# Powered gait trainer for children

**Who needs it**
- A rental firm hires therapy equipment to clinics. It wants a wheeled walker with two powered leg braces that moves a child's legs through a walking step.
- Each unit goes from child to child, gets knocked in corridors, and is wiped with disinfectant between hires.
- Volume: 100 units a year.

**The child**
- Weight up to 68 kg (670 N).
- Hip to knee 260 to 320 mm, knee to sole 330 to 390 mm, hips up to 290 mm wide.
- Leg lengths and frame height are set by hand, without tools.

**The step**
- Hip from 15° back to 35° forward, at up to 120°/s.
- Knee from straight to 70° bent, at up to 250°/s.
- Each leg lifts 5 kg at the foot.
- The trunk can rise and fall 45 mm, with up to 180 N of body weight taken off, adjustable.
- Forearms and chest can lean on the unit with 200 N.

**Safety**
- If power fails, the unit holds the whole child.
- A stop control to IEC 60947-5-1 cuts leg power even if the software hangs.
- The legs can't walk while the unit charges.
- The unit stands still while the child gets in.

**Size, mass and power**
- Passes a 1,000 mm doorway, whichever way its wheels point.
- Mass no more than 29 kg.
- 48 V battery on board, 560 W of drive power, 2.5 hours of walking.

**Surroundings**
- Indoor floors.
- Carries the therapist's tablet, 174 mm wide.
- Can be strapped down, empty, in a van.

## Design

## What loads the frame

The child stands on foot plates that rest on the floor, so in normal walking the braces only swing the legs. The hard case is a power failure, when 670 N lands on the seat. The frame's upper part weighs about 19 kg by estimate, and both hip drives may push the same way at their 92 Nm peak. These three loads size the frame between seat and floor.

## One column in front, open behind

Two posts on the side rails would stand beside the hips. The hip drives reach 336 mm from the middle and the rails start at 295 mm, so they would collide. Two posts also need two locks. I use one column in front, and the child enters from behind.

The seat is 377 mm behind the column: 670 N × 0.377 m = 253 Nm. The upper frame adds about 60 Nm, so 310 Nm is steady, and the hips bring the peak to about 500 Nm. The column is 40 x 70 x 2 mm 6061 box with a section modulus of about 7,700 mm³, which gives 65 MPa, or 72 MPa across the head's screw holes.

It slides in a welded socket, 53 x 83 x 4 mm, with a printed liner and two PTFE strips. At full height 142 mm of column still bears on the strips. A locking gas spring sets the height over 170 mm. Its 270 N carries the roughly 22 kg that moves, and locked it holds 3,000 N against a load of about 0.9 kN. Its release alone would drop a seated child, as 670 + 216 − 270 = 616 N is then unheld.

So a spring plunger in the socket's left wall holds the column too. Its 6 mm pin drops into holes at the legs' 10 mm pitch and has to be pulled out by hand. Between holes only the gas spring holds, so the pin must click in before the child gets in. Even with no gas spring, 670 + 216 = 886 N on 6 x 2 mm of column wall gives 74 MPa. The holes lie on the column's neutral axis. At full height its lean puts up to 500 Nm / (2/3 × 0.142 m) = 5.3 kN of shear through them, and the 3.5 mm between two holes sees about 120 MPa.

If the crossbar alone held the socket, 310 Nm would twist its two halves by 1° and let the seat sink 7 mm. Two curved 45 mm braces therefore meet the socket 215 mm above the crossbar. The moment becomes a push and pull of 2.3 kN at peak.

## The bar in front of the toes

The crossbar lies where a straight leg wants to swing. The toe guard meets it at roughly 16 to 22°, depending on leg length and column height. With the trunk sunk, the longest leg's guard is still at the bar's height at 35°, about 550 mm ahead of the hip, while the bar's rear edge lies 330 mm ahead. To clear it, bar and column would have to move about 220 mm forward, which raises the seat's moment from 253 to 400 Nm and lengthens the base. I drew the short base, but bar and column must move that far forward and the frame be recalculated. Until then the controller is taught the bar's place at each fitting, stops 20 mm short of it, and allows more hip angle only with a bent knee.

## A top frame that stays level

The trunk must rise and fall. A single hinge at the column would tip the seat by 9° over the travel. Two parallel links, 80 mm long and swinging 18.5° either way, give 2 × 80 × sin 18.5° = 51 mm and keep the frame level. At peak each link carries about 4 kN, or 17 MPa on its polymer bushes.

One coil spring of 4.2 N/mm carries the frame. Its hand screw sets 45 to 95 mm of preload, 189 to 399 N. Less about 184 N of frame weight, that leaves roughly 0 to 215 N of lift at the top stop, and 213 N more at the bottom one. Rubber pads end the travel, and a plunger locks it.

Cross tube and top rails are 6061 tube, bonded and pinned in cast corner fittings. A rail carries one hip's 92 Nm plus 24 Nm from the leg and its load. At the pin hole that is 116 Nm / 1,120 mm³ = 104 MPa. The pad's clamps step 9 mm forward, as 12 mm would foul the corner fittings by 2 mm.

The seat hangs from the middle of the carriage, so its load bypasses the rails. The hanger is 7075 plate, 10 mm thick and 32 mm wide at its narrowest: 670 N × 229 mm / 1,707 mm³ = 90 MPa. The direct pull adds 2 MPa.

## Hip and knee drives

All four drives share one can, motor and bearing set, so the rental firm stocks one set of spares apart from the gears. The motor gives 0.4 Nm and 140 W; four make 560 W. The gear is a size 20 strain wave set, taken at 70% efficiency.

- **Hip.** The longest leg at 35°, with 5 kg at the foot, needs about 30 Nm. A 100:1 gear gives only 28 Nm and leaves nothing to accelerate the leg. At 160:1 the motor gives 45 Nm, the gear is rated 40 Nm, and 4,000 rpm makes 150°/s.
- **Knee.** A level shank needs about 22 Nm. At 160:1, 250°/s would take 6,667 rpm from a 5,000 rpm motor. At 100:1 the knee gets 28 Nm rated and 300°/s. At 250°/s the motor's 140 W leaves 22.5 Nm, which is just enough at a steady speed.

The drivers limit peaks to the gears' 92 and 82 Nm. A 45 x 70 x 10 crossed roller bearing carries each link. A 6 mm hardened pin in a closed slot ends the swing almost 4° past the controlled range; at 41 mm radius it sees 92 / 0.041 = 2.2 kN.

The cans point outward and leave about 320 mm between the thigh braces. Their ends stay 19 mm inside the rails' outer faces, so a door frame meets the rail before it meets a can.

## Braces that change child

Flat 25 x 12 mm bars of 7075 slide in milled channels. Thumb screws with dog points drop into holes at 10 mm pitch, so the length can't creep as a friction clamp could. A captive screw in a groove keeps the bar from falling out. The thigh spans 250 to 330 mm and the shank 320 to 400 mm.

## Making a hundred a year

This volume suits saws, lasers, mills and lathes. The base is welded from 6061 box and tube, then powder coated. The hip and knee brackets and the braces' heads are milled, and flat plates laser cut. Shells, the pad's clamps and the head's cover are printed in nylon powder, which allows ribs and hollows without tools. Only the rail plugs and brace boots are injection moulded, with draft. The corner fittings are investment cast and then bored.

## Power, stop and cables

A 48 V, 7 Ah pack sits in the left box and the controller in the right. Each leg has a fuse, a relay and a transistor in series. One stop contact feeds the relay coils and the other the transistors' gates, so either cuts the leg without software. The charging plug makes the pack hold its output off.

The six large sockets are keyed differently, so no plug fits another. Loops under the boxes feed the harness as the column rises. Each hip-to-knee cable has 300 mm free; the longest thigh swung fully back needs about 280 mm by estimate, so it is to be tried at that setting.

## Building and servicing

Weld and coat the base, then fit casters and liner. Build the column with its floating head, lower it in and screw its plunger into the socket. Add the top frame, then the legs from the hip down, then seat, pad, stop and boxes. Drives are built on the bench. A drive's board is reached through its cap, and the pack lifts out once its strap is off.

## Check against the brief

- Holding the child without power: met by calculation for a still, centred load on the short base: 92 MPa in the 7075 hanger and about 120 MPa in the 6061 column, which yield near 460 and 240 MPa. Limp legs can also drop the child with the float, up to 51 mm on to 3 mm pads; that shock must be worked out and the pads sized for it. The longer base must be recalculated, and the column's pin, the welds, and a child who sits to one side, are to be tested. The joints have no brakes, so the legs go limp.
- Leg lengths: met, 250 to 330 mm and 320 to 400 mm. Hip width: met, about 320 mm clear.
- Setting by hand: met for legs and column. Seat height and toe screw need keys.
- Hip range: 20° back is met. Forward is 45° with a bent knee, but **missed with a straight knee**, at 16 to 22° less the 20 mm margin.
- Knee range: met, 90°.
- Speeds: met, 150 and 300°/s. Foot load: met at the hip, about 30 of 40 Nm; a fast knee needs about 22 of its 22.5 Nm before any acceleration, so torque and motor heat over a whole step must be worked out, then tested.
- Trunk travel: met, 51 mm. Weight relief: **missed**, 0 to about 215 N at the top stop, but 213 N more at the bottom one, so never under 189 + 213 − 184 = 218 N there. A flatter coil won't do, as the screw's 50 mm must set 180 N, which takes 3.6 N/mm and still adds 184 N over the travel. A spring of nearly constant force, set by its leverage on a link, must be worked out; to be tested.
- Arm and chest lean: 19 MPa in the pad's board; to be tested.
- Stop, and no walking on charge: provided in the circuit; to be tested. The button's proof of IEC 60947-5-1 must come from its maker.
- Standing still: a brake on each caster; to be tested.
- Indoor floors: four 80 kg casters carry 33 + 68 = 101 kg; door sills are to be tested.
- Doorway: met, 908 mm with casters across and tablet fitted.
- Mass: **missed**, about 33 kg by estimate, and the longer base adds more. Can the buyer accept that?
- Power: met, 560 W at 48 V. Run time: 336 Wh / 2.5 h allows 134 W on average; to be tested.
- Tablet: 174 mm lies clear of the stop button; the clamp's opening is to be tested. Van straps: four wire loops; to be tested.
- Wiping: the drives have seals, to be tested. Bare foam, fabric and the plywood board soak up disinfectant, and must get wipeable skins. Disinfectant that seeps into a box could short the pack, so each panel squeezes a 2 mm foam gasket to 1.5 mm on the tray's rim, and the corner screws have O-rings. Sealant, not in the model yet, must close the seams, the clinched holes and the edges of the panel's fittings. Gas from a failed cell could burst a tight box, so six 5 mm holes under the pack's box open through a rubber valve: 5 litres in one second through 118 mm² is 42 m/s, which takes about 3 kPa, or 66 N on the panel. Seals and valve are to be tested, and the boxes still mustn't be sprayed.

Other weak spots: the tablet tray stands 89 mm outside the left rail, and the hip-to-knee cables can swing about 35 mm outside the rails. Both would be knocked in corridors, so the tray's arm must fold inward and the cables need guides on the thighs. The foot tray is 212 mm long inside, short for the tallest children's shoes; it must grow to fit them, and bar and column move a little further forward to clear it.

## A bar in the way

The model that follows still lacks the moved bar, the float's new spring and its setting, the longer foot trays, the folding arm, the cable guides, the wipeable skins and the boxes' sealant. All hold up release, as does the buyer's answer on mass; the sum for the float's shock, pads sized for it and the tests of column pin, box seals and valve, welds, off-centre seat load, stop, charging lock and wheel brakes hold up even a trial with a child.

design.py (build123d, millimetres) builds the pieces and their assembly, and ends with product, the parts list, where each made piece names the folder of its shop programs. Its other words: bodies: what moves as one, the first standing still; joins: how the copies of a body hold; joints: a tree, each at 0 in the pose drawn; stops: copies that meet at the end of a range; loops: pins that close a linkage; couples: gears, screws, belts and cables; rolls: how it runs on the floor; springs: their two ends; cables: drawn only; order: each copy with the way it comes from, and how far; show: about six seconds of the product at work; along: threaded on before the wire is fixed; carries: the load of its use; yearly: how many are made in a year; spec: the ratings, loads, sizes and flows of such a product; drives: what moves each axis; tools: tool points with their payload; unit: two parts of one bought reducer or screw. Part 1 of 4:

FILE: design.py
"""Pediatric gait trainer: a wheeled walker that carries two powered leg braces.

x runs to the child's left, y rearward from the front casters, z up from the floor.
"""

from functools import cache
from math import acos, asin, atan2, copysign, cos, degrees, hypot, radians, sin, tan

from build123d import *


SIDES = (-1, 1)  # the child's right, then left
PLAY = 0.3  # between pieces that slide by hand
DOWEL_D, DOWEL_HOLE = 6, 5.98  # hardened stop pins, pressed in
DOWEL_FIT = 0.02  # a clocking dowel's hole is this much under where it is pressed in, and over where it slips
LEAD = 0.5  # lead-in chamfer of bores
WEB_T, WEB_W, RIVET_HOLE = 1.5, 38, 4.1  # webbing
DRAFT = 1  # degrees, on mouldings
PITCH = {2.5: 0.45, 3: 0.5, 4: 0.7, 5: 0.8, 6: 1, 8: 1.25, 10: 1.5, 12: 1.75}
CLEAR = {2.5: 2.9, 3: 3.4, 4: 4.5, 5: 5.5, 6: 6.6, 8: 8.5, 12: 13}

# Base
TRACK, WHEELBASE = 650, 830
RAIL_W, RAIL_H, RAIL_WALL, TUBE_R = 60, 25, 2, 4
RAIL_TOP, RAIL_OVER = 180, 32
RAIL_Z = RAIL_TOP - RAIL_H / 2
CROSSBAR_Y = 90
WHEEL_D, WHEEL_W, TRAIL = 140, 32, 42
PEG_D, PEG_Y = 6, 20  # clocks each caster's swivel lock to the rail
BRAKE_R, BRAKE_ANGLE, BRAKE_TRAVEL, SHOE_ARM, SHOE_R = 77, 57, 15, 15, 4  # the brake pedal's pivot about the axle, its stroke and its shoe
LOOP_WIRE, LOOP_EYE, LOOP_R, LOOP_H, LOOP_Y = 4, 5, 6, 90, 20
LOOP_W, TAG_H = RAIL_W + LOOP_WIRE, 66
COLUMN_Y = 80
SOCKET_W, SOCKET_D, SOCKET_R, SOCKET_Z, SOCKET_TOP = 53, 83, 6, 85, 425
SOCKET_WALL = 4  # bears the column's lean and the roots of crossbar and braces
SOCKET_HOLES = [215 + 25 * k for k in range(6)]
GUIDE_Z, GUIDE_PITCH, GUIDE_T = 402, 38, 4
BRACE_D, BRACE_WALL, BRACE_R, BRACE_Z = 45, 2, 130, 383
BRACE_PATH = [(SOCKET_W / 2, COLUMN_Y, BRACE_Z), (275, COLUMN_Y, BRACE_Z), (TRACK / 2, 330, 232), (TRACK / 2, 545, 207)]
BRACE_FOOT_T = 6
BOOT_Y, BOOT_SCREW_Y = 470, 560
RAIL_CAP, RAIL_CAP_Y = (56, 92, 3), -16  # over the rear end of each rail, from the caster's axis

# Column
COLUMN_W, COLUMN_D, COLUMN_WALL, COLUMN_Z, COLUMN_TOP = 40, 70, 2, 190, 766
LIFT_DOWN, LIFT_UP = 80, 90  # 10 more than the legs shorten, and as far as they lengthen
LINER_L = 225  # closes the holes of the socket to fingers
LINER_PLAY, STRIP_W, STRIP_T, STRIP_BED = 0.35, COLUMN_W - 2 * TUBE_R, 1, 0.8  # the column leans on two PTFE strips, which reach to its corners
GAS_PIN_Z, EYE_W = 97, 10
EYE_SPACER_D, EYE_SPACER_BORE, EYE_SPACER_L = 18, 8.1, (SOCKET_D - 2 * SOCKET_WALL - EYE_W - 0.1) / 2
BLOCK_H, BLOCK_Z, BLOCK_PITCH = 12, (684, 730), 44
RELEASE_Z = 708
COLUMN_PLUG_T, COLUMN_PLUG_SLOT, BOND_LINE = 8, (48, 26), 0.15

# Head: the top frame floats on two parallel links
TOP_Z, CROSS_Y = 730, 210
CHEEK_T = 8
LINK_L, LINK_H, LINK_W, LINK_SPACING, LINK_TILT = 80, 19, 37.5, 98, 18.5
PIN_D, PIN_THREAD, BUSH_D = 10, 12, 12
PIN_L = COLUMN_W + 2 * CHEEK_T
PIVOT_Y = CROSS_Y - LINK_L * cos(radians(LINK_TILT))
MOVING_Z = (TOP_Z + LINK_SPACING / 2, TOP_Z - LINK_SPACING / 2)
FIXED_Z = tuple(z - LINK_L * sin(radians(LINK_TILT)) for z in MOVING_Z)
TUBE_BLOCK_L, TUBE_BLOCK_H, TUBE_BLOCK_SCREWS = 60, 62, (44, 40)
BUFFER_W, BUFFER_L, BUFFER_T, BUFFER_Y = 36, 16, 3, 22  # rubber pads on the tube block stop the links
LOCK_R, LOCK_D, LOCK_STROKE = 33, 6, 8  # a plunger in the lower link locks the float
LOCK_AT = (PIVOT_Y + LOCK_R * cos(radians(LINK_TILT)), FIXED_Z[1] + LOCK_R * sin(radians(LINK_TILT)))
COLUMN_LOCK_Z, COLUMN_BOSS = SOCKET_HOLES[4], (28, CHEEK_T - SOCKET_WALL)  # a plunger of the same size, in the socket, locks the column
YOKE_Z, YOKE_H, YOKE_Y = 626, 26, (160, 250)
# The spring gives 4.2 N/mm. Beyond the top frame's own weight, its screw sets about 0 to 215 N of lift at the top stop
SPRING_D, SPRING_WIRE, SPRING_COILS, SPRING_FREE, SPRING_L, SPRING_Y = 35, 4, 21, 263, 203, 180
SPRING_Z = YOKE_Z - SPRING_L
LIFT_SCREW_D, LIFT_SCREW_L, LIFT_SCREW_TRAVEL = 10, 100, (-15, 35)
SPRING_GUIDE, GUIDE_FLANGE, TONGUE = (25, 108), 6, (24, 8)
SEAT_Y, SEAT_T, SEAT_H = 135, 20, 18
SEAT_Z = SPRING_Z - GUIDE_FLANGE + LIFT_SCREW_TRAVEL[0]
LIFT_KNOB_Z = SEAT_Z - SEAT_H - LIFT_SCREW_TRAVEL[1]
SEAT_BOLTS = [(SEAT_Y, z) for z in (475, 505)]
YOKE_BOLTS = [(y, YOKE_Z + YOKE_H / 2) for y in (198, 238)]
HOOD_W, HOOD_SCREWS = 63, [(58, 750), (58, 667)]
BUTTON_AT = (47, 687)

# Top frame, pad and saddle
TOP_X, TOP_D, TOP_WALL, TOP_Y = 228, 35, 2, (134, 640)
CROSS_D, CROSS_WALL, CROSS_L = 45, 3, 412
CORNER_D, CORNER_L, BRANCH_D, BRANCH_L, CORNER_PIN = 54, 76, 53, 54, 38
SLIP = 0.3  # a coated tube in its fitting
POST_X, POST_Y, POST_D, POST_WALL, POST_Z = 198, 280, 19, 2, (608, 820)
POST_HOLES = [TOP_Z + 20 * k for k in range(-4, 2)]  # for the thumb screw's dog point
CLAMP_STEPS = (-9, 0, 12)  # holes in the rail for the post clamp's dog point; the front one keeps it off the corner fitting
INSERT_D, INSERT_L, INSERT_BOSS = 8, 10, 13.5  # heat-set inserts M6
PAD_W, PAD_Y, PAD_Z, PAD_H, PAD_R = 630, (190, 440), 828, 34, 20
BOARD_T, COVER_T = 9, 1
CHEST_Y, CHEST_R, CHEST_H, CHEST_ARC = 455, 125, 62, 150
CHEST_SCREWS = [((CHEST_R + 18) * sin(radians(a)), CHEST_Y - (CHEST_R + 18) * cos(radians(a))) for a in (-55, -20, 0, 20, 55)]
CHEST_WALL, BELT_DROP, BUCKLE_BAR = 4, 35, (36, 129)  # the belt shuts behind the back
KEEPER_X, KEEPER_Y, PAD_SCREW_PITCH = 118, 222, 56
HANGER_T, ARM_T = 10, 4
HANGER_BOLTS = [(228, 490), (228, 455)]
SADDLE_Y, SADDLE_Z, SADDLE_POST_Z = 457, 552, 315
SADDLE_HOLES = [328 + 15 * k for k in range(7)]  # the seat lies 43, 58 (as drawn), 73 or 88 under the hip axis
SADDLE_BOLTS = [(SADDLE_Y, SADDLE_HOLES[1]), (SADDLE_Y, SADDLE_HOLES[4])]
PAN_T, PAN_BOLT_Z, CUSHION_H = 6, SADDLE_Z - 18, 34

# Actuator, from its mounting face (z = 0) outward
CAN_D, CAN_BORE, CAN_L, ACTUATOR_L, RIM_D = 94, 88, 124, 136, 99
GLAND_Z, GLAND_D = (68, 108), 16  # a lead's finished plug passes the gland's tapped hole
MOUNT_PCD, OUTPUT_PCD, PILOT_D = 82, 36, 16
MOUNT_DOWEL, OUTPUT_DOWEL = (4, 16), (5, 14)  # each clocks a screw circle, half its length in either piece
ROLLER_BORE, ROLLER_D, ROLLER_W, ROLLER_Z = 45, 70, 10, -1.5  # crossed roller bearing 45 x 70 x 10
ROLLER_END = ROLLER_Z + ROLLER_W
SEAL_BORE, SEAL_D, SEAL_W, SEAL_Z = 50, 62, 5, -9  # shaft seal 50 x 62 x 5
PILOT_PLAY, NIP = 0.04, 0.1  # the housing stands clear of its bracket, so that the screws clamp the bearing
OUTPUT_Z = -13
SPLINE_D, SPLINE_PCD, SPLINE_Z, SPLINE_END = 70, 62, 35.5, 44  # strain wave gear, size 20
FLEX_PCD, FLEX_Z, FLEX_BOSS, FLEX_BORE = 24, 11.3, 4, 16
SPLINE_SCREWS, FLEX_SCREWS = {"count": 12, "start": 15}, {"count": 8, "start": 7.5}  # M3 and M5
RATIOS = {"hip": 160, "knee": 100}
WEB_Z = 28
SHIELD_END, CUP_FLANGE, CUP_END = 49, 4, 97
BALL_BORE, BALL_D, BALL_W, BALL_Z = 12, 24, 6, (49, 88)  # bearings 6901
STATOR_D, STATOR_Z, STATOR_L, ROTOR_BORE = 50, 62, 20, 15
HUB_BORE, HUB_Z, SET_SCREW_Z, FLAT_DEPTH = 11, 29, 32.5, 0.5
SHAFT_BORE, MAGNET_SEAT, MAGNET_Z = 6, 8, 98
ROD_D, ROD_Z, ROD_L = 4, -1.5, 101
DRIVER_D, DRIVER_PCD, DRIVER_Z, PCB_T = 76, 42, CUP_END + 8, 1.6
DRIVER_PLUGS = {"lower gland": (21, 5.5), "upper gland": (21, -5.5), "motor": (-3, 30.5)}  # all face the cap
DRIVER_NOTCH = (8, 18)  # the bus leads come up here
CAP_FLOOR, CAP_FACE, DISC_D = DRIVER_Z + PCB_T + 25, 134, 62
ORING_Z = 120.5

# Legs
LEG_Y, HIP_Z, THIGH, SHANK, ANKLE_H = 450, 650, 290, 350, 48
KNEE_Z = HIP_Z - THIGH
SOLE_Z = KNEE_Z - SHANK
ANKLE_Z = SOLE_Z + ANKLE_H
HIP_BACK, HIP_FORWARD, KNEE_BEND, ANKLE_SWING = 20, 45, 90, 15
STOP_R, STOP_SLOT, STOP_DEPTH, OVERRUN = 41, 7, 6, 3
BRACKET_T, HEAD_T = 12, 9
BAR_W, BAR_T, SLEEVE_W = 25, 12, 42
CHANNEL_W, CHANNEL_DEPTH = BAR_W + PLAY, BAR_T + PLAY
DOG_D, DOG_L = 4.5, 4  # the thumb screws' points
INDEX, INDEX_D, INDEX_DEPTH = 10, 4.6, 3.5  # the steps of length, and their holes
GROOVE_X, GROOVE_W, GROOVE_DEPTH = 7.5, 5, 3.4  # for the fixed screw that keeps a bar in its sleeve
COVER_L, COVER_SHEET, COVER_SCREWS = 72, 3, (33.6, 58)
THIGH_SLEEVE, THIGH_THUMBS, THIGH_CATCH, THIGH_BAR, THIGH_RANGE = 115, (67, 97), 82, (10, THIGH - 53), (-40, 40)
SHANK_SLEEVE, SHANK_THUMBS, SHANK_CATCH, SHANK_BAR, SHANK_RANGE = 132, (100,), 118, (10, SHANK - ANKLE_H - 17), (-50, 30)
KNEE_BOSS, KNEE_BOLTS, ANKLE_BOLTS = 4, (61, 76), (29, 42)
HIP_X = 200
HIP_CLAMPS, CLAMP_W, CLAMP_SCREWS, CLAMP_LEVER, CLAMP_EAR, CLAMP_SLIT = (40, 150), 24, (20, -22), 33, 14, 4
THIGH_X = HIP_X + OUTPUT_Z
KNEE_X = THIGH_X - HEAD_T - PLAY + BRACKET_T
SHANK_X = KNEE_X + OUTPUT_Z
ANKLE_FLOOR, ANKLE_STOP, ANKLE_STOP_DEPTH, UPRIGHT_T = 10, 19, 8.5, 8
ANKLE_SHOULDER, WASHER_GAP = 25, 0.9  # a wave washer DIN 137 A10 is 0.8 solid
ANKLE_T = ANKLE_SHOULDER - 1 - WASHER_GAP
TOE_SCREW_Z, TOE_SCREW_L = 4.5, 16  # a set screw meets the stop pin, and sets how far the toe may drop
ANKLE_X = SHANK_X - HEAD_T - CHANNEL_DEPTH - ANKLE_FLOOR
UPRIGHT_X = ANKLE_X - 1 - UPRIGHT_T
FOOT_W, TOE, HEEL, FOOT_T, FOOT_RIM, SOLE_T = 94, 160, 60, 4, 32, 3
TOE_GUARD = 52
FOOT_X = UPRIGHT_X - FOOT_W / 2
FOOT_HOLE_Z, FOOT_PITCH = 17, 42
INSTEP_STRAP, TOE_STRAP = (-50, WEB_W, 112), (-100, 25, 66)  # place, width and height of each strap
CUFF_R, CUFF_WALL, CUFF_H, CUFF_GAP, CUFF_PAD, CUFF_FOAM = 55, 5, 40, 110, 5, 6
FOLD_D, CUFF_PIN, CUFF_PIN_L = 5, (50, -33.5), 55  # the bars round which straps fold back
CUFF_RIB_R, CUFF_RIB_AT, CUFF_RIB_T = 48, (13, 15), 5  # the round outline and the thickness of the ribs behind the calf
CUFF_X = SHANK_X - HEAD_T - CHANNEL_DEPTH - COVER_SHEET - CUFF_PAD - CUFF_R + 1
CUFF_Z = KNEE_Z - SHANK_SLEEVE + COVER_L / 2

# Boxes: x across, y up and z toward the panel, from the middle of the rear wall
BOX_X, BOX_Z, BOX_W, BOX_H, BOX_D, BOX_T, PANEL_T = 165, 199, 194, 114, 86.5, 1.5, 2
BOX_Y = CROSSBAR_Y - RAIL_W / 2
BOX_CORNERS = (174, 94)
BOX_BOLT_PITCH, BOX_BOLT_UP, BOX_BOLT_Y, BOX_BRACKET_T = 110, 16, CROSSBAR_Y, 2.5
BIG_SOCKETS = [(-68, -2), (-38, 8), (-6, 12), (-46, -34)]  # right leg, left leg, stop button, battery
CODES = {"Right leg": 30, "Left leg": 150, "Stop": 190, "Supply": 230, "Battery": 310, "Charging": 350}  # where each has its second key, so that no plug fits another socket
SMALL_SOCKETS = [(56, 2), (36, -32), (64, -30)]  # tablet charger, and two capped service ports
READOUT_AT, READOUT, CONTROL_BUTTONS = (-25, 40), (32, 13), [(-65, 36), (8, 41)]
POWER_AT, CHARGE_AT, BATTERY_BUTTON, LAMP_AT, FUSE_AT = (-26, 30), (-3, -28), (-62, -18), (-76, -34), (-68, 30)
CONTROLLER, CONTROLLER_SCREWS = (150, 90), (140, 80)
CONTROLLER_PLUGS = {"right leg": (-66, 2), "left leg": (-37, 2), "stop": (-6, 12), "battery": (-52, -36), "tablet": (56, 2), "bus port": (36, -32), "serial port": (60, -30),
                    "readout": (-25, 38), "start": (-58, 36), "reset": (-8, 38), "computer": (45, -10)}
COMPUTER_AT, COMPUTER_SCREWS, COMPUTER_LIFT = (35, 24), (58, 23), 11
ANTENNA_AT, HOLDER_AT = (-31, -BOX_H / 2, 72), (44, BOX_H / 2, 58)
PACK_W, PACK_H, PACK_D, PACK_PAD, STRAP_PITCH = 132, 94, 52, 6, 160
PAD_FREE, PACK_CUSHION = 8, (100, 30, 13)  # foam, before the pack squeezes it
GASKET_W, GASKET_FREE, GASKET_GAP = 4.5, 2, 1.5  # foam, before the panel squeezes it on to the tray's rim
VENT_AT, VENT_D, VENT_PCD, VENT_HOLE = (20, -BOX_H / 2, 72), 25, 15, 5  # a rubber valve under the battery box

# Stop button and tablet holder, under the front of the left top rail
STOP_Y, STOP_ARM_Z, STOP_ARM_T = 158, 608, 4
STOP_POST_L = TOP_Z - TOP_D / 2 - 3 - STOP_ARM_Z
POST_THREADS = (14, 16)
STOP_X, STOP_Z, STOP_BOX, STOP_LID = 244, 664, (42, 56), 18
STOP_FEET = [(STOP_X + 21, STOP_Y + 17 + dy) for dy in (-18, 18)]
TRAY_X, TRAY_Y, TRAY, TRAY_KNOB_X = 376, 166, (136, 90, 20), 322
TABLET_X, TABLET_FOOT = 382, 15  # a tablet 174 wide lies clear of the stop lid, and below the button

MIN_Z, MAX_Z = (Align.CENTER, Align.CENTER, Align.MIN), (Align.CENTER, Align.CENTER, Align.MAX)
X, Y, Z = Vector(1, 0, 0), Vector(0, 1, 0), Vector(0, 0, 1)


# Features and sketches that many pieces share

def facing(point, way, across=None):
    """A place whose z axis points along way."""
    return Plane(origin=point, x_dir=across, z_dir=way).location


def ring(pcd, count, z=0, start=0):
    return [Pos(0, 0, z) * p for p in PolarLocations(pcd / 2, count, start)]


def grid(across, along, z=0):
    return [Pos(a * across / 2, b * along / 2, z) for a in SIDES for b in SIDES]


FLIP = Rot(180, 0, 0)


def drill(places, d, depth):
    """Holes that run from each place against its z axis."""
    with Locations(*places):
        Cylinder(d / 2, depth, align=MAX_Z, mode=Mode.SUBTRACT)


def drill_across(places, d, length):
    """Holes that run both ways from each place."""
    with Locations(*places):
        Cylinder(d / 2, length, mode=Mode.SUBTRACT)


def tap_blind(places, d, depth):
    """A thread of that depth, with its core hole three pitches deeper."""
    drill(places, d, depth)
    drill(places, round(d - PITCH[d], 1), depth + 3 * PITCH[d])


def countersink(places, d, depth):
    """Clearance holes for ISO 10642 screws."""
    drill(places, CLEAR[d], depth)
    with Locations(*places):
        Cone(d / 2, 1.12 * d, 0.62 * d, align=MAX_Z, mode=Mode.SUBTRACT)


def lead_in(places, d, width=LEAD):
    """A chamfer round the mouth of the bore at each place."""
    with Locations(*places):
        Cone(d / 2 - width, d / 2 + width, 2 * width, align=MAX_Z, mode=Mode.SUBTRACT)


def bore_through(places, d, length):
    """A bore with a lead-in at each end."""
    drill(places, d, length)
    lead_in([*places, *[p * Pos(0, 0, -length) * FLIP for p in places]], d)


def dowel_seat(place, d, length):
    """A blind reamed hole for half of a pressed dowel, with its pilot hole a little deeper."""
    drill([place], d - DOWEL_FIT, length / 2)
    drill([place], d - 0.2, length / 2 + 2)


def section(points):
    """Half the section of a round piece, from (diameter, z) pairs."""
    with BuildSketch(Plane.XZ) as half:
        Polygon(*[(d / 2, z) for d, z in points], align=None)
    return half.sketch


def outline(points, radius, plane=Plane.XY):
    """A polygon with round corners."""
    with BuildSketch(plane) as face:
        Polygon(*points, align=None)
        fillet(face.vertices(), radius)
    return face.sketch


def band(points, thickness, radius, plane=Plane.XY):
    """The section of a bent strip, from its centre line."""
    with BuildSketch(plane) as face:
        with BuildLine():
            FilletPolyline(*points, radius=radius)
        trace(line_width=thickness)
    return face.sketch


def arc_band(inner, thickness, middle, angle):
    """The section of a rolled strip."""
    with BuildSketch() as face:
        with BuildLine():
            CenterArc((0, 0), inner + thickness / 2, middle - angle / 2, angle)
        trace(line_width=thickness)
    return face.sketch


def strap_line(bends):
    """The straights and arcs of a strap's centre line. It runs from point to point (radius 0) round circles (x, y, radius); a negative radius turns right."""
    straights = []
    for (x0, y0, r0), (x1, y1, r1) in zip(bends, bends[1:]):
        heading = atan2(y1 - y0, x1 - x0) - asin((r1 - r0) / hypot(x1 - x0, y1 - y0))
        right = Vector(sin(heading), -cos(heading))
        straights.append(Edge.make_line(Vector(x0, y0) + right * r0, Vector(x1, y1) + right * r1))
    return straights[:1] + [edge for a, b in zip(straights, straights[1:]) for edge in (Edge.make_tangent_arc(a @ 1, a % 1, b @ 0), b)]


def strap_end(circle, angle, length):
    """The point that lies length beyond where a strap leaves the circle at that angle."""
    (x, y, r), c, s = circle, cos(radians(angle)), sin(radians(angle))
    return x + abs(r) * c - copysign(1, r) * length * s, y + abs(r) * s + copysign(1, r) * length * c, 0


def webbing(bends, width, rivets):
    with BuildPart() as strap:
        with BuildSketch():
            with BuildLine():
                add(strap_line(bends))
            trace(line_width=WEB_T)
        extrude(amount=width / 2, both=True)
        drill(rivets, RIVET_HOLE, WEB_T + 0.2)
    return strap.part


def round_about(radius, angles):
    """Places that face outward from a circle."""
    return [Rot(0, 0, a) * facing((radius, 0, 0), X) for a in angles]


FOLD_R, LAP = (FOLD_D + WEB_T) / 2, WEB_T + 0.5  # a strap's centre line round a bar, and over itself


def box_section(w, h, wall, plane=Plane.XY, radius=TUBE_R):
    with BuildSketch(plane) as face:
        RectangleRounded(w, h, radius)
        RectangleRounded(w - 2 * wall, h - 2 * wall, radius - wall, mode=Mode.SUBTRACT)
    return face.sketch


def tube_section(d, wall, plane=Plane.XY):
    with BuildSketch(plane) as face:
        Circle(d / 2)
        Circle(d / 2 - wall, mode=Mode.SUBTRACT)
    return face.sketch


def from_point(origin, points):
    """Points of the side view, measured from a piece's own origin."""
    return [(y - origin[0], z - origin[1]) for y, z in points]


def spots(origin, points, z):
    return [Pos(*p, z) for p in from_point(origin, points)]


# Base

def make_side_rail():
    with BuildPart() as rail:
        extrude(box_section(RAIL_W, RAIL_H, RAIL_WALL, Plane.XZ.offset(RAIL_OVER)), WHEELBASE + 2 * RAIL_OVER, dir=Y)
        drill_across([Pos(0, y) for y in (0, WHEELBASE)], CLEAR[12], RAIL_H)
        drill_across([facing((0, y + LOOP_Y, 0), X) for y in (0, WHEELBASE)], CLEAR[5], RAIL_W)
        drill_across([facing((0, BOOT_SCREW_Y, 0), X)], 3.3, RAIL_W)
        drill([Pos(0, y + PEG_Y) for y in (0, WHEELBASE)], PEG_D + 0.3, RAIL_H)
    return rail.part


CROSSBAR_L = (TRACK - RAIL_W - SOCKET_W) / 2
CROSSBAR_X = (SOCKET_W + CROSSBAR_L) / 2


def make_crossbar():
    with BuildPart() as bar:
        extrude(box_section(RAIL_W, RAIL_H, RAIL_WALL, Plane.YZ), CROSSBAR_L / 2, both=True)
        bolts = [Pos(BOX_X - CROSSBAR_X + s * BOX_BOLT_PITCH / 2, 0) for s in SIDES]
        drill_across(bolts, CLEAR[6], RAIL_H)
        drill(bolts, 10.2, RAIL_H)  # for the spacers
    return bar.part


def make_column_socket():
    with BuildPart() as socket:
        extrude(box_section(SOCKET_W, SOCKET_D, SOCKET_WALL, radius=SOCKET_R), SOCKET_TOP - SOCKET_Z)
        drill_across([facing((0, 0, z - SOCKET_Z), X) for z in (*SOCKET_HOLES, BRACE_Z)], 10, SOCKET_W)  # the top pair vents the braces
        drill_across([facing((0, 0, GAS_PIN_Z - SOCKET_Z), Y)], CLEAR[8], SOCKET_D)
        drill([facing((s * GUIDE_PITCH / 2, -SOCKET_D / 2, GUIDE_Z - SOCKET_Z), -Y) for s in SIDES], 4, SOCKET_WALL)
        drill([facing((SOCKET_W / 2, 0, COLUMN_LOCK_Z - SOCKET_Z), X)], 12, SOCKET_WALL)  # M12 x 1.5, tapped together with the boss
    return socket.part


def make_column_boss():
    """Welded to the socket's left wall, it lengthens the thread of the column's plunger."""
    d, thickness = COLUMN_BOSS
    with BuildPart() as boss:
        Cylinder(d / 2, thickness, align=MIN_Z)
        drill([Pos(0, 0, thickness)], 12, thickness)  # M12 x 1.5
    return boss.part


def brace_points(side):
    return [Vector(side * (x - BRACE_PATH[0][0]), y - COLUMN_Y, z - BRACE_Z) for x, y, z in BRACE_PATH]


def bent_centre_line(points, radius):
    """Straights joined by arcs of one radius, through any corners in space."""
    edges, here = [], points[0]
    for a, b, c in zip(points, points[1:], points[2:]):
        u, v = (b - a).normalized(), (c - b).normalized()
        reach = radius * tan(acos(u.dot(v)) / 2)
        edges += [Edge.make_line(here, b - u * reach), Edge.make_tangent_arc(b - u * reach, u, b + v * reach)]
        here = b + v * reach
    return Wire([*edges, Edge.make_line(here, points[-1])])


def make_left_brace():
    with BuildPart() as brace:
        sweep(tube_section(BRACE_D, BRACE_WALL, Plane.YZ), bent_centre_line(brace_points(1), BRACE_R))
    return brace.part


def make_right_brace():
    with BuildPart() as brace:
        add(mirror(make_left_brace(), Plane.YZ, mode=Mode.PRIVATE))
    return brace.part


BRACE_SLOPE = atan2(BRACE_PATH[2][2] - BRACE_PATH[3][2], BRACE_PATH[3][1] - BRACE_PATH[2][1])


def make_brace_foot():
    drop = (BRACE_PATH[3][2] - RAIL_TOP - BRACE_FOOT_T * sin(BRACE_SLOPE)) / cos(BRACE_SLOPE)
    with BuildPart() as foot:
        with BuildSketch():
            Circle(25)
            Rectangle(50, drop, align=(Align.CENTER, Align.MAX))
        extrude(amount=BRACE_FOOT_T)
    return foot.part


BOOT_ROWS = [(-60, 77, 28), (0, 77, 28), (90, 70, 28), (190, 19, 6)]  # along the rail, height and corner radius inside
BOOT_HALF, BOOT_WALL, BOOT_SKIRT = RAIL_W / 2 + 0.4, 2.6, 2 - RAIL_H / 2


def boot_form(wall):
    """The boot's inside, grown by wall; its origin lies on the rail's axis."""
    half = lambda z: BOOT_HALF + wall - z * tan(radians(DRAFT))
    with BuildPart() as form:
        for y, top, radius in BOOT_ROWS:
            with BuildSketch(Plane.XZ.offset(-y)) as arch:
                Polygon(*[(s * half(z), z) for s, z in ((-1, BOOT_SKIRT), (1, BOOT_SKIRT), (1, top + wall), (-1, top + wall))], align=None)
                fillet(arch.vertices().group_by(Axis.Y)[-1], radius + wall)
        loft(ruled=True)
    return form.part


def boot_moulding():
    with BuildPart() as boot:
        add(boot_form(BOOT_WALL))
        add(boot_form(0), mode=Mode.SUBTRACT)
        with BuildSketch(Plane.YZ):  # open to the front, where the brace leaves
            Polygon((-60, BOOT_SKIRT), (-57, BOOT_SKIRT), (-56, BOOT_SKIRT + 3), (0, 44), (2, 90), (-60, 90), align=None)
        extrude(amount=RAIL_W, both=True, mode=Mode.SUBTRACT)
    return boot.part


def make_brace_boot():
    """Covers the weld between brace and rail."""
    with BuildPart() as boot:
        add(boot_moulding())
        drill_across([facing((0, BOOT_SCREW_Y - BOOT_Y, 0), X)], 4.5, 2 * RAIL_W)
    return boot.part


PLUG_W, PLUG_H, PLUG_CAP, PLUG_END = RAIL_W - 2 * RAIL_WALL - 0.5, RAIL_H - 2 * RAIL_WALL - 0.5, 14, 29
SPACER_D, SPACER_L = 22, RAIL_H - 2 * RAIL_WALL - 0.1


def plug_nose(inset):
    """The plug's round nose; with an inset, the hollow that opens below it."""
    with BuildPart() as nose:
        with BuildSketch() as plan:
            with Locations((0, -RAIL_OVER - inset)):
                Rectangle(RAIL_W - 2 * inset, PLUG_CAP - 2 * inset, align=(Align.CENTER, Align.MAX))
            fillet(plan.vertices().group_by(Axis.Y)[0], 10 - inset)
        extrude(plan.sketch, RAIL_H / 2 - inset, taper=DRAFT)
        extrude(plan.sketch, -RAIL_H / 2, taper=-DRAFT if inset else DRAFT)
        fillet([e for e in nose.faces().sort_by(Axis.Z)[-1].edges() if e.center().Y < -RAIL_OVER - inset - 0.4], 7 - inset)
    return nose.part


def make_rail_plug():
    """Closes the rail and carries the spacer that the caster bolt clamps; its origin is the caster's axis."""
    with BuildPart() as plug:
        with BuildSketch():
            with Locations((0, PLUG_END)):
                Rectangle(PLUG_W, PLUG_END + RAIL_OVER + 1, align=(Align.CENTER, Align.MAX))
        extrude(amount=PLUG_H / 2, taper=DRAFT)
        chamfer([e for e in plug.edges(Select.LAST) if abs(e.center().Z - PLUG_H / 2) < 0.01 and e.center().Y > -RAIL_OVER + 1], 1.3)
        with BuildSketch(Plane.XY.offset(PLUG_H / 2)) as pockets:
            with Locations((0, PLUG_END - 2.5)):
                Rectangle(PLUG_W - 6, PLUG_END + RAIL_OVER - 2.8, align=(Align.CENTER, Align.MAX))
            Rectangle(2, 2 * RAIL_W, mode=Mode.SUBTRACT)
            Rectangle(RAIL_W, 2, mode=Mode.SUBTRACT)
            Circle(SPACER_D / 2 + 3, mode=Mode.SUBTRACT)
            fillet(pockets.vertices(), 0.8)
        extrude(amount=1.2 - PLUG_H / 2, taper=DRAFT, mode=Mode.SUBTRACT)
        with Locations(*[facing((0, s * LOOP_Y, 0), X) for s in SIDES]):
            Cylinder(4.5, PLUG_W - 4)
        with BuildSketch():
            Circle(SPACER_D / 2 + 0.15)
        extrude(amount=PLUG_H / 2, taper=-DRAFT, mode=Mode.SUBTRACT)
        split(bisect_by=Plane.XY)
        mirror(about=Plane.XY)
        add(plug_nose(0))
        add(plug_nose(3), mode=Mode.SUBTRACT)
        drill_across([facing((0, s * LOOP_Y, 0), X) for s in SIDES], 4, RAIL_W)
    return plug.part


def make_rail_cap():
    with BuildPart() as cap:
        with BuildSketch():
            with Locations((0, RAIL_CAP_Y)):
                RectangleRounded(*RAIL_CAP[:2], 4)
        extrude(amount=RAIL_CAP[2])
        drill([Pos(0, 0, RAIL_CAP[2])], 30, RAIL_CAP[2])  # the caster's bolt bears on the rail itself
    return cap.part


def make_tie_down_loop():
    """A wire hoop with an eye on each leg; its origin lies midway between the eyes."""
    x, e = LOOP_W / 2, LOOP_EYE
    with BuildPart() as loop:
        with BuildLine() as path:
            for s in SIDES:
                ThreePointArc((s * x, 0, e), (s * x, 0, -e), (s * x, -e, 0))
            FilletPolyline((-x, -e, 0), (-x, -e, LOOP_H), (x, -e, LOOP_H), (x, -e, 0), radius=LOOP_R)
        with BuildSketch(Plane((-x, 0, e), z_dir=Y)):
            Circle(LOOP_WIRE / 2)
        sweep(path=Wire(path.edges()))
    return loop.part


def make_loop_tag():
    with BuildPart() as tag:
        with BuildSketch(Plane.XZ):
            RectangleRounded(LOOP_W, TAG_H, 5)
        extrude(amount=-3)
        drill_across([Pos(s * LOOP_W / 2, 0) for s in SIDES], LOOP_WIRE + 0.1, TAG_H)
    return tag.part


def make_socket_cap():
    """Closes the socket's foot, and holds the eye's spacers in line until the bolt is through."""
    rear = facing((0, SOCKET_D / 2 + 4, GAS_PIN_Z - SOCKET_Z), Y)
    with BuildPart() as cap:
        with BuildSketch(Plane.XY.offset(-6)):
            RectangleRounded(SOCKET_W + 8, SOCKET_D + 8, SOCKET_R + 4)
        extrude(amount=30)
        fillet(cap.faces().sort_by(Axis.Z)[0].edges(), 4)
        with BuildSketch():
            RectangleRounded(SOCKET_W + 0.7, SOCKET_D + 0.7, SOCKET_R)
            Rectangle(24, SOCKET_D - 2 * SOCKET_WALL - 0.6, mode=Mode.SUBTRACT)
            Rectangle(28, EYE_W + 0.6)
        extrude(amount=24, mode=Mode.SUBTRACT)
        drill([rear], EYE_SPACER_D + 0.5, SOCKET_D + 4)
        drill([rear], 16.6, SOCKET_D + 8)  # washers and nut bear on the socket itself
    return cap.part


def make_eye_spacer():
    """The bolt clamps both spacers and the gas spring's eye into one beam between the socket's walls."""
    with BuildPart() as spacer:
        extrude(tube_section(EYE_SPACER_D, (EYE_SPACER_D - EYE_SPACER_BORE) / 2), EYE_SPACER_L)
    return spacer.part


STRIP_L, STRIP_Y = LINER_L - 6, COLUMN_D / 2 + LINER_PLAY + STRIP_BED


def make_column_liner():
    with BuildPart() as liner:
        with BuildSketch():
            RectangleRounded(SOCKET_W, SOCKET_D, SOCKET_R)
        extrude(amount=4)
        with BuildSketch():
            RectangleRounded(SOCKET_W - 2 * SOCKET_WALL - 0.4, SOCKET_D - 2 * SOCKET_WALL - 0.4, 2)
        extrude(amount=-LINER_L)
        with BuildSketch(Plane.XY.offset(4)):
            RectangleRounded(COLUMN_W + 2 * LINER_PLAY, COLUMN_D + 2 * LINER_PLAY, TUBE_R)
        extrude(amount=-LINER_L - 4, mode=Mode.SUBTRACT)
        chamfer(liner.faces().sort_by(Axis.Z)[-1].inner_wires()[0].edges(), 1)
        with Locations((0, 0, -LINER_L / 2)):
            Box(STRIP_W + 0.6, 2 * STRIP_Y, STRIP_L + 0.6, mode=Mode.SUBTRACT)
        drill([facing((s * GUIDE_PITCH / 2, -SOCKET_D / 2, GUIDE_Z - SOCKET_TOP), -Y) for s in SIDES], 4.3, 7)  # the guide's screws keep it in
        drill([facing((SOCKET_W / 2, 0, COLUMN_LOCK_Z - SOCKET_TOP), X)], LOCK_D + 1, SOCKET_W / 2)  # for the plunger's pin
    return liner.part


def make_slide_strip():
    """Lies in a recess of the liner, where the column shuts it in."""
    with BuildPart() as strip:
        Box(STRIP_W, STRIP_L, STRIP_T, align=MIN_Z)
    return strip.part


def make_cable_guide():
    """An open hoop on the socket's front, through which the harness rises."""
    with BuildPart() as guide:
        extrude(band([(-8, -22), (-34, -22), (-34, -GUIDE_T / 2), (34, -GUIDE_T / 2), (34, -22), (8, -22)], GUIDE_T, 8), 8, both=True)
        drill_across([facing((s * GUIDE_PITCH / 2, 0, 0), Y) for s in SIDES], CLEAR[4], 2 * GUIDE_T)
        drill_across([facing((s * GUIDE_PITCH / 2, -22, 0), Y) for s in SIDES], 9, 8)  # for the screws and the key
    return guide.part


# Column and head

def make_column():
    with BuildPart() as column:
        extrude(box_section(COLUMN_W, COLUMN_D, COLUMN_WALL), COLUMN_TOP - COLUMN_Z)
        drill_across([facing((0, s * BLOCK_PITCH / 2, z - COLUMN_Z), X) for z in BLOCK_Z for s in SIDES], CLEAR[6], COLUMN_W)
        drill_across([facing((0, 0, RELEASE_Z - COLUMN_Z), X)], 8.5, COLUMN_W)
        drill([facing((COLUMN_W / 2, 0, COLUMN_LOCK_Z + dz - COLUMN_Z), X) for dz in range(-LIFT_UP, LIFT_DOWN + 1, INDEX)], LOCK_D + 0.5, COLUMN_W / 2)  # in the legs' steps
    return column.part


def make_column_plug():
    """Bonded into the column's foot, it keeps the walls square; the gas spring passes through."""
    inset = COLUMN_WALL + BOND_LINE
    with BuildPart() as plug:
        with BuildSketch():
            RectangleRounded(COLUMN_W - 2 * inset, COLUMN_D - 2 * inset, TUBE_R - COLUMN_WALL)
            SlotOverall(*COLUMN_PLUG_SLOT, rotation=90, mode=Mode.SUBTRACT)
        extrude(amount=COLUMN_PLUG_T)
    return plug.part


def make_column_block():
    width = COLUMN_W - 2 * COLUMN_WALL - 0.3
    with BuildPart() as block:
        with BuildSketch():
            RectangleRounded(width, COLUMN_D - 2 * COLUMN_WALL - 0.4, 3)
            with Locations([(s * (width / 2 + 2), 0) for s in SIDES]):  # its waist saves weight
                RectangleRounded(20, 30, 7, mode=Mode.SUBTRACT)
        extrude(amount=BLOCK_H / 2, both=True)
        drill_across([Pos()], CLEAR[8], BLOCK_H)
        drill_across([facing((0, s * BLOCK_PITCH / 2, 0), X) for s in SIDES], 6, width)
    return block.part


HEAD_ORIGIN = (COLUMN_Y, RELEASE_Z)
BLOCK_SCREWS = [(COLUMN_Y + s * BLOCK_PITCH / 2, z) for z in BLOCK_Z for s in SIDES]


def head_cheek():
    """Carries the fixed pivots and, on its long leg, the spring seat."""
    front = COLUMN_Y + SOCKET_D / 2 + 2  # the leg passes behind the socket
    edge = [(40, 660), (front, 660), (front, 465), (168, 465), (168, 495), (148, 495), (148, 769), (40, 769)]
    windows = [(114, 672, 138, 736), (68, 742, 108, 760), (48, 695, 70, 719)]  # save weight
    with BuildPart() as cheek:
        extrude(outline(from_point(HEAD_ORIGIN, edge), 6), CHEEK_T, dir=Z)
        for y0, z0, y1, z1 in windows:
            extrude(outline(from_point(HEAD_ORIGIN, [(y0, z0), (y1, z0), (y1, z1), (y0, z1)]), 8), CHEEK_T, dir=Z, mode=Mode.SUBTRACT)
        countersink(spots(HEAD_ORIGIN, BLOCK_SCREWS, CHEEK_T), 6, CHEEK_T)
        bore_through(spots(HEAD_ORIGIN, [(PIVOT_Y, z) for z in FIXED_Z], CHEEK_T), PIN_D, CHEEK_T)
        drill(spots(HEAD_ORIGIN, HOOD_SCREWS, CHEEK_T), 4, CHEEK_T)
        drill(spots(HEAD_ORIGIN, [*SEAT_BOLTS, HEAD_ORIGIN], CHEEK_T), CLEAR[8], CHEEK_T)
    return cheek.part


def make_left_head_cheek():
    with BuildPart() as cheek:
        add(head_cheek())
        with BuildSketch():  # the lug of the float's lock
            with Locations(from_point(HEAD_ORIGIN, [LOCK_AT])):
                Circle(12)
                Rectangle(20, 24, align=(Align.MAX, Align.CENTER))
        extrude(amount=CHEEK_T)
        drill(spots(HEAD_ORIGIN, [LOCK_AT], CHEEK_T), 12, CHEEK_T)  # M12 x 1.5
    return cheek.part


def make_right_head_cheek():
    with BuildPart() as cheek:
        add(mirror(head_cheek(), Plane.YZ, mode=Mode.PRIVATE))
    return cheek.part


def make_head_hood():
    """The black cover of the head, with a guard each side of the links."""
    side = [(33, 657), (112, 657), (120, 644), (176, 644), (176, 700), (172, 792), (112, 792), (106, 775), (33, 775)]
    room = [(36, 640), (190, 640), (190, 789), (114, 789), (108, 772), (36, 772)]
    guard = [(112, 790), (172, 790), (174, 686), (146, 686)]
    at = lambda y, z, x=0: (x, y - HEAD_ORIGIN[0], z - HEAD_ORIGIN[1])
    with BuildPart() as hood:
        extrude(outline(from_point(HEAD_ORIGIN, side), 3, Plane.YZ), HOOD_W / 2, both=True)
        extrude(outline(from_point(HEAD_ORIGIN, guard), 9, Plane.YZ), HOOD_W / 2 + 3.5, both=True)
        with BuildSketch(Plane.YZ):
            with Locations(at(99, 720)[1:]):
                SlotOverall(26, 16, rotation=90)
        extrude(amount=HOOD_W / 2 + 1.5, both=True)
        with BuildSketch(Plane.YZ):  # the release button's pod, on the left
            with Locations(at(*BUTTON_AT)[1:]):
                RectangleRounded(22, 22, 4)
        extrude(amount=HOOD_W / 2 + 3.5)
        extrude(outline(from_point(HEAD_ORIGIN, room), 1, Plane.YZ), PIN_L / 2 + 0.3, both=True, mode=Mode.SUBTRACT)
        drill_across([facing(at(*p), X) for p in HOOD_SCREWS], CLEAR[4], HOOD_W + 8)
        drill_across([facing(at(PIVOT_Y, z), X) for z in FIXED_Z], 14, HOOD_W + 8)
        drill([facing(at(*HEAD_ORIGIN, HOOD_W / 2), X)], 6, 4)
        with BuildSketch(Plane.YZ):  # for the float's lock
            with Locations(at(LOCK_AT[0] + 10, LOCK_AT[1])[1:]):
                SlotCenterToCenter(20, 18)
        extrude(amount=HOOD_W / 2, mode=Mode.SUBTRACT)
        drill_across([facing(at(99, 720, s * (HOOD_W / 2 + 1.5)), X) for s in SIDES], 9, 3)
        with BuildSketch(Plane(at(70, 775))):  # the seam round its lid
            RectangleRounded(HOOD_W - 7, 64, 3)
            RectangleRounded(HOOD_W - 9, 62, 2, mode=Mode.SUBTRACT)
        extrude(amount=-0.8, mode=Mode.SUBTRACT)
    return hood.part


def make_float_link():
    with BuildPart() as link:
        with BuildSketch():
            SlotCenterToCenter(LINK_L, LINK_H)
        extrude(amount=LINK_W / 2, both=True)
        bore_through([Pos(s * LINK_L / 2, 0, LINK_W / 2) for s in SIDES], BUSH_D, LINK_W)
        bore_through([Pos(s * (LINK_L / 2 - LOCK_R), 0, LINK_W / 2) for s in SIDES], LOCK_D + 0.3, LINK_W)  # it fits either way round
    return link.part


PIN_PROFILE = [(PIN_D - 1.05, 0), (PIN_D - 0.05, 0.5), (PIN_D - 0.05, PIN_L - 0.5), (PIN_D - 1.05, PIN_L)]


def make_pivot_pin():
    with BuildPart() as pin:
        revolve(section([(0, 0), *PIN_PROFILE, (0, PIN_L)]), Axis.Z)
        tap_blind([Pos(0, 0, PIN_L), FLIP], 5, PIN_THREAD)
    return pin.part


CARRIAGE_ORIGIN = (CROSS_Y, TOP_Z)


def make_carriage_cheek(hand=1):
    edge = [(180, YOKE_Z), (YOKE_Y[1], YOKE_Z), (YOKE_Y[1], 680), (240, 700), (240, 768), (222, 792), (198, 792), (180, 768)]
    turned = lambda points: [(hand * y, z) for y, z in from_point(CARRIAGE_ORIGIN, points)]
    with BuildPart() as cheek:
        extrude(outline(turned(edge), 6), CHEEK_T, dir=Z)
        drill([Pos(0, 0, CHEEK_T)], CROSS_D + 1, CHEEK_T)
        bore_through([Pos(0, z - TOP_Z, CHEEK_T) for z in MOVING_Z], PIN_D, CHEEK_T)
        drill([Pos(*p, CHEEK_T) for p in turned(YOKE_BOLTS)], CLEAR[8], CHEEK_T)
        countersink(grid(*TUBE_BLOCK_SCREWS, CHEEK_T), 5, CHEEK_T)
    return cheek.part


def make_left_carriage_cheek():
    return make_carriage_cheek(1)


def make_right_carriage_cheek():
    return make_carriage_cheek(-1)


def bevel_height(y):
    """The tube block's bevels lie one buffer's thickness from the links at their stops."""
    return LINK_SPACING / 2 - (LINK_H / 2 + BUFFER_T) / cos(radians(LINK_TILT)) - y * tan(radians(LINK_TILT))


def make_tube_block():
    end, top = TUBE_BLOCK_L / 2, TUBE_BLOCK_H / 2
    crest = (bevel_height(0) - top) / tan(radians(LINK_TILT))
    half = [(end, bevel_height(end)), (crest, top), (-crest, top), (-end, bevel_height(end))]
    with BuildPart() as block:
        with BuildSketch():
            Polygon(*half, *[(-y, -z) for y, z in half], align=None)
        extrude(amount=COLUMN_W / 2, both=True)
        bore_through([Pos(0, 0, COLUMN_W / 2)], CROSS_D + SLIP, COLUMN_W)
        drill_across(grid(*TUBE_BLOCK_SCREWS), 5, COLUMN_W)
        drill_across([facing((0, 0, 0), X)], 8, TUBE_BLOCK_L)
    return block.part


def make_float_buffer():
    with BuildPart() as buffer:
        Box(BUFFER_W, BUFFER_L, BUFFER_T, align=MIN_Z)
    return buffer.part


YOKE_ORIGIN = (SPRING_Y, YOKE_Z)
SPACER_T = (COLUMN_W - HANGER_T) / 2


def make_hanger_spacer():
    edge = [(YOKE_Y[0], YOKE_Z), (YOKE_Y[1], YOKE_Z), (YOKE_Y[1], YOKE_Z + YOKE_H), (YOKE_Y[0], YOKE_Z + YOKE_H)]
    with BuildPart() as spacer:
        extrude(outline(from_point(YOKE_ORIGIN, edge), 2), SPACER_T, dir=Z)
        drill(spots(YOKE_ORIGIN, YOKE_BOLTS, SPACER_T), CLEAR[8], SPACER_T)
    return spacer.part


def make_saddle_hanger():
    """Its tongue centres the top of the float spring."""
    top, tongue, front, rear = YOKE_Z + YOKE_H, YOKE_Z - TONGUE[1], SPRING_Y - TONGUE[0] / 2, SPRING_Y + TONGUE[0] / 2
    edge = [(YOKE_Y[0], top), (YOKE_Y[0], YOKE_Z + 2), (front, YOKE_Z + 2), (front, tongue), (rear, tongue), (rear, YOKE_Z + 2),
            (212, YOKE_Z + 2), (212, 440), (244, 440), (YOKE_Y[1], YOKE_Z), (YOKE_Y[1], top)]
    with BuildPart() as hanger:
        extrude(outline(from_point(YOKE_ORIGIN, edge), 2), HANGER_T, dir=Z)
        drill(spots(YOKE_ORIGIN, YOKE_BOLTS + HANGER_BOLTS, HANGER_T), CLEAR[8], HANGER_T)
    return hanger.part


SEAT_ORIGIN = (SPRING_Y, SEAT_Z)

def make_spring_seat():
    """A hook under the cheeks, tapped for the lift screw."""
    front, rear, top, end = SEAT_Y - SEAT_H / 2, SEAT_Y + SEAT_H / 2, SEAT_BOLTS[1][1] + SEAT_H / 2, SPRING_Y + 13
    edge = [(front, top), (front, SEAT_Z - SEAT_H), (end, SEAT_Z - SEAT_H), (end, SEAT_Z), (rear, SEAT_Z), (rear, top)]
    with BuildPart() as seat:
        extrude(outline(from_point(SEAT_ORIGIN, edge), 4), SEAT_T, dir=Z)
        drill(spots(SEAT_ORIGIN, SEAT_BOLTS, SEAT_T), CLEAR[8], SEAT_T)
        drill([facing((0, 0, SEAT_T / 2), Y)], LIFT_SCREW_D, SEAT_H)
    return seat.part


def make_spring_guide():
    """Sits on the lift screw's end, carries the float spring and keeps it from buckling."""
    (d, height), socket, tip = SPRING_GUIDE, LIFT_SCREW_D + 0.3, LIFT_KNOB_Z + LIFT_SCREW_L - SPRING_Z
    with BuildPart() as guide:
        revolve(section([(0, tip), (socket, tip), (socket, -GUIDE_FLANGE), (SPRING_D + 2, -GUIDE_FLANGE), (SPRING_D + 2, 0), (d, 0), (d, height - 2), (d - 3, height),
                         (d - 6, height), (d - 6, tip + 8), (0, tip + 8)]), Axis.Z)
    return guide.part


def make_float_spring():
    with BuildPart() as spring:
        extrude(tube_section(SPRING_D, SPRING_WIRE), SPRING_L)
    return spring.part


# Top frame

def make_cross_tube():
    with BuildPart() as tube:
        extrude(tube_section(CROSS_D, CROSS_WALL, Plane.YZ), CROSS_L / 2, both=True)
        drill_across([facing((0, 0, 0), Y)], 8, CROSS_D)
        drill_across([Pos(s * (TOP_X - CORNER_PIN), 0) for s in SIDES], 8, CROSS_D)
    return tube.part


def make_top_rail():
    with BuildPart() as rail:
        extrude(tube_section(TOP_D, TOP_WALL, Plane.XZ.offset(CROSS_Y - TOP_Y[0])), TOP_Y[1] - TOP_Y[0], dir=Y)
        drill_across([Pos()], 8, TOP_D)
        drill_across([Pos(0, STOP_Y - CROSS_Y)], CLEAR[6], TOP_D)
        drill_across([facing((0, POST_Y + y - CROSS_Y, 0), X) for y in CLAMP_STEPS], DOG_D + 0.3, TOP_D)
    return rail.part


def corner_casting(stock=0):
    """The corner fitting without its pin holes; stock is left in the bores for boring."""
    with BuildPart() as casting:
        Cylinder(CORNER_D / 2, CORNER_L, rotation=(90, 0, 0))
        fillet(casting.edges().filter_by(GeomType.CIRCLE), 3)
        with Locations(facing((0, 0, 0), -X)):
            Cylinder(BRANCH_D / 2, BRANCH_L, align=MIN_Z)
        fillet(casting.faces().sort_by(Axis.X)[0].edges(), 1.5)
        drill_across([facing((0, 0, 0), Y)], TOP_D + SLIP - 2 * stock, CORNER_L)
        drill([facing((-BRANCH_L, 0, 0), -X)], CROSS_D + SLIP - 2 * stock, BRANCH_L - (TOP_X - CROSS_L / 2) + 0.5)
    return casting.part


def make_corner_fitting():
    with BuildPart() as fitting:
        add(corner_casting())
        drill_across([Pos(), Pos(-CORNER_PIN, 0)], 8, CORNER_D)
    return fitting.part


def make_end_plug():
    shank = TOP_D - 2 * TOP_WALL - 0.5
    with BuildPart() as plug:
        revolve(section([(0, 4), (TOP_D - 2, 4), (TOP_D + 1, 2.5), (TOP_D + 1, 0), (shank, 0), (shank, -33), (shank - 2, -34), (0, -34)]), Axis.Z)
        drill_across([facing((0, 0, TOP_Y[0] - STOP_Y), Y)], CLEAR[6], TOP_D)
        drill([Pos(12, 0, 4)], 3, 38)  # vents the rail
    return plug.part


def make_rear_grip():
    """Its collar stops the hip clamps at the rail's end."""
    shank, collar = TOP_D - 2 * TOP_WALL - 0.5, TOP_D + 7
    with BuildPart() as grip:
        revolve(section([(0, 100), (27, 100), (27, 8), (collar, 5), (collar, 0), (shank, 0), (shank, -29), (shank - 2, -30), (19, -30), (19, 96), (0, 96)]), Axis.Z)
        fillet(grip.edges().filter_by(GeomType.CIRCLE).sort_by(Axis.Z)[-1], 4)
    return grip.part


CLAMP_INSERTS = [facing((POST_X - TOP_X, POST_D / 2 + INSERT_BOSS, 0), Y), facing((TOP_D / 2 + INSERT_BOSS, 0, 0), X)]


def make_post_clamp():
    """Slides on the top rail (along y) and holds the pad's post; turned over for the other side."""
    post = POST_X - TOP_X
    with BuildPart() as clamp:
        Cylinder(25, 44, rotation=(90, 0, 0))
        with Locations((post, 0)):
            Cylinder(16, 48)
        with Locations((post / 2, 0)):
            Box(-post, 30, 44)
        with Locations(*CLAMP_INSERTS):
            Cylinder(INSERT_D + 0.5, INSERT_BOSS, align=MAX_Z)
        drill_across([facing((0, 0, 0), Y)], TOP_D + 0.5, 44)
        drill_across([Pos(post, 0)], POST_D + 0.5, 48)
        drill(CLAMP_INSERTS, INSERT_D, INSERT_L + 1)
        drill(CLAMP_INSERTS, CLEAR[6], INSERT_BOSS + 2)
    return clamp.part


def make_pad_post():
    with BuildPart() as post:
        extrude(tube_section(POST_D, POST_WALL), POST_Z[1] - POST_Z[0])
        drill([facing((0, POST_D / 2, z - POST_Z[0]), Y) for z in POST_HOLES], DOG_D + 0.3, POST_D / 2)
    return post.part


def make_pad_block():
    with BuildPart() as block:
        with BuildSketch():
            RectangleRounded(36, 36, 6)
        extrude(amount=-52)
        fillet(block.faces().sort_by(Axis.Z)[0].edges(), 3)
        with BuildSketch():
            RectangleRounded(PAD_SCREW_PITCH + 18, PAD_SCREW_PITCH + 18, 9)
        extrude(amount=-5)
        extrude(outline([(0, 0), (100, 0), (100, -26), (0, -26)], 2, Plane.XZ), 2, both=True)  # a rib under the pad's end
        drill([Pos(0, 0, -52) * FLIP], POST_D + 0.4, 52 - (PAD_Z - POST_Z[1]))
        drill(grid(PAD_SCREW_PITCH, PAD_SCREW_PITCH), 4.5, 5)
    return block.part


def pad_outline(inset):
    """The arm pad from above, about the middle of the chest."""
    with BuildSketch() as face:
        with Locations((0, sum(PAD_Y) / 2 - CHEST_Y)):
            RectangleRounded(PAD_W - 2 * inset, PAD_Y[1] - PAD_Y[0] - 2 * inset, 70 - inset)
        Circle(CHEST_R + inset, mode=Mode.SUBTRACT)
        fillet([v for v in face.vertices() if abs(hypot(v.X, v.Y) - CHEST_R - inset) < 0.01 and v.Y > -CHEST_R / 2], 40 - inset)
    return face.sketch


def pad_body(inset, bottom=0):
    with BuildPart() as body:
        extrude(pad_outline(inset).moved(Pos(0, 0, bottom)), PAD_H - inset - bottom)
        fillet(body.faces().sort_by(Axis.Z)[-1].edges(), PAD_R - inset)
    return body.part


PAD_SCREWS = [(s * POST_X + p.position.X, POST_Y + p.position.Y) for s in SIDES for p in grid(PAD_SCREW_PITCH, PAD_SCREW_PITCH)]
KEEPER_SCREWS = [(s * KEEPER_X, KEEPER_Y + 14) for s in SIDES]
PAD_VENT_D, PAD_VENTS = 44, [(27, 226), (80, 226), (54, 276), (128, 290), (270, 243), (272, 318), (262, 380), (200, 356), (206, 408), (152, 342)]  # let the foam breathe


def make_pad_board():
    with BuildPart() as board:
        extrude(pad_outline(COVER_T), BOARD_T)
        drill(spots((0, CHEST_Y), PAD_SCREWS + CHEST_SCREWS + KEEPER_SCREWS, BOARD_T), 3, BOARD_T)
        drill(spots((0, CHEST_Y), [(s * x, y) for x, y in PAD_VENTS for s in SIDES], BOARD_T), PAD_VENT_D, BOARD_T)
    return board.part


def make_pad_foam():
    with BuildPart() as foam:
        add(Pos(0, 0, -BOARD_T) * pad_body(COVER_T, BOARD_T))
    return foam.part


def make_pad_cover():
    with BuildPart() as cover:
        add(pad_body(0))
        add(pad_body(COVER_T, -1), mode=Mode.SUBTRACT)
    return cover.part


def make_strap_keeper():
    """A plain angle that hangs under the pad, for a forearm strap."""
    with BuildPart() as keeper:
        extrude(band([(24, -2), (0, -2), (0, -34)], 4, 4, Plane.YZ), 11, both=True)
        drill([Pos(0, 14)], 4.5, 4)
    return keeper.part


BELT_RIVETS = round_about(CHEST_R + CHEST_WALL + WEB_T, (205, 335))


def make_chest_shell():
    with BuildPart() as shell:
        extrude(arc_band(CHEST_R, CHEST_WALL, 270, CHEST_ARC), CHEST_H, dir=-Z)
        extrude(arc_band(CHEST_R, 28, 270, 122), 5, dir=-Z)
        drill(spots((0, CHEST_Y), CHEST_SCREWS, 0), 4.5, 5)
        drill([Pos(0, 0, -BELT_DROP) * p for p in BELT_RIVETS], RIVET_HOLE, 2 * CHEST_WALL)
    return shell.part


def rolled_strip(inner, thickness, middle, angle, width):
    with BuildPart() as strip:
        extrude(arc_band(inner, thickness, middle, angle), width, dir=Z)
    return strip.part


CHEST_LINER = (CHEST_R - 8, 8, 270, CHEST_ARC, CHEST_H - 2)
BELT_R = CHEST_R + CHEST_WALL + WEB_T / 2
BELT_TAIL = (0, 0, -BELT_R - LAP)
TRUNK_STRAP = [strap_end(BELT_TAIL, 160, -3), BELT_TAIL, (-BUCKLE_BAR[0], BUCKLE_BAR[1], -FOLD_R), (0, 0, BELT_R), (*BUCKLE_BAR, -FOLD_R), BELT_TAIL, strap_end(BELT_TAIL, 20, 3)]


def make_chest_liner():
    return rolled_strip(*CHEST_LINER)


def make_trunk_strap():
    """One belt round shell and child, riveted to the shell; each end folds back through the buckle, where it is let out or drawn in."""
    return webbing(TRUNK_STRAP, WEB_W, BELT_RIVETS)


# Saddle

ARM_ORIGIN = HANGER_BOLTS[0]


def make_saddle_arm():
    edge = [(210, 440), (300, 420), (438, 345), (442, 318), (476, 318), (476, 396), (350, 470), (250, 506), (210, 506)]
    with BuildPart() as arm:
        extrude(outline(from_point(ARM_ORIGIN, edge), 10), ARM_T, dir=Z)
        drill(spots(ARM_ORIGIN, HANGER_BOLTS + SADDLE_BOLTS, ARM_T), CLEAR[8], ARM_T)
    return arm.part


SADDLE_POST_W = 30


def make_saddle_post():
    with BuildPart() as post:
        Box(SADDLE_POST_W, SADDLE_Z - SADDLE_POST_Z, HANGER_T, align=(Align.CENTER, Align.MIN, Align.MIN))
        drill([Pos(0, z - SADDLE_POST_Z, HANGER_T) for z in (*SADDLE_HOLES, PAN_BOLT_Z)], CLEAR[8], HANGER_T)
    return post.part


def saddle_outline():
    """Narrow between the thighs, wide under the seat"""
    return outline([(-26, -95), (26, -95), (34, 10), (78, 60), (70, 125), (-70, 125), (-78, 60), (-34, 10)], 24)
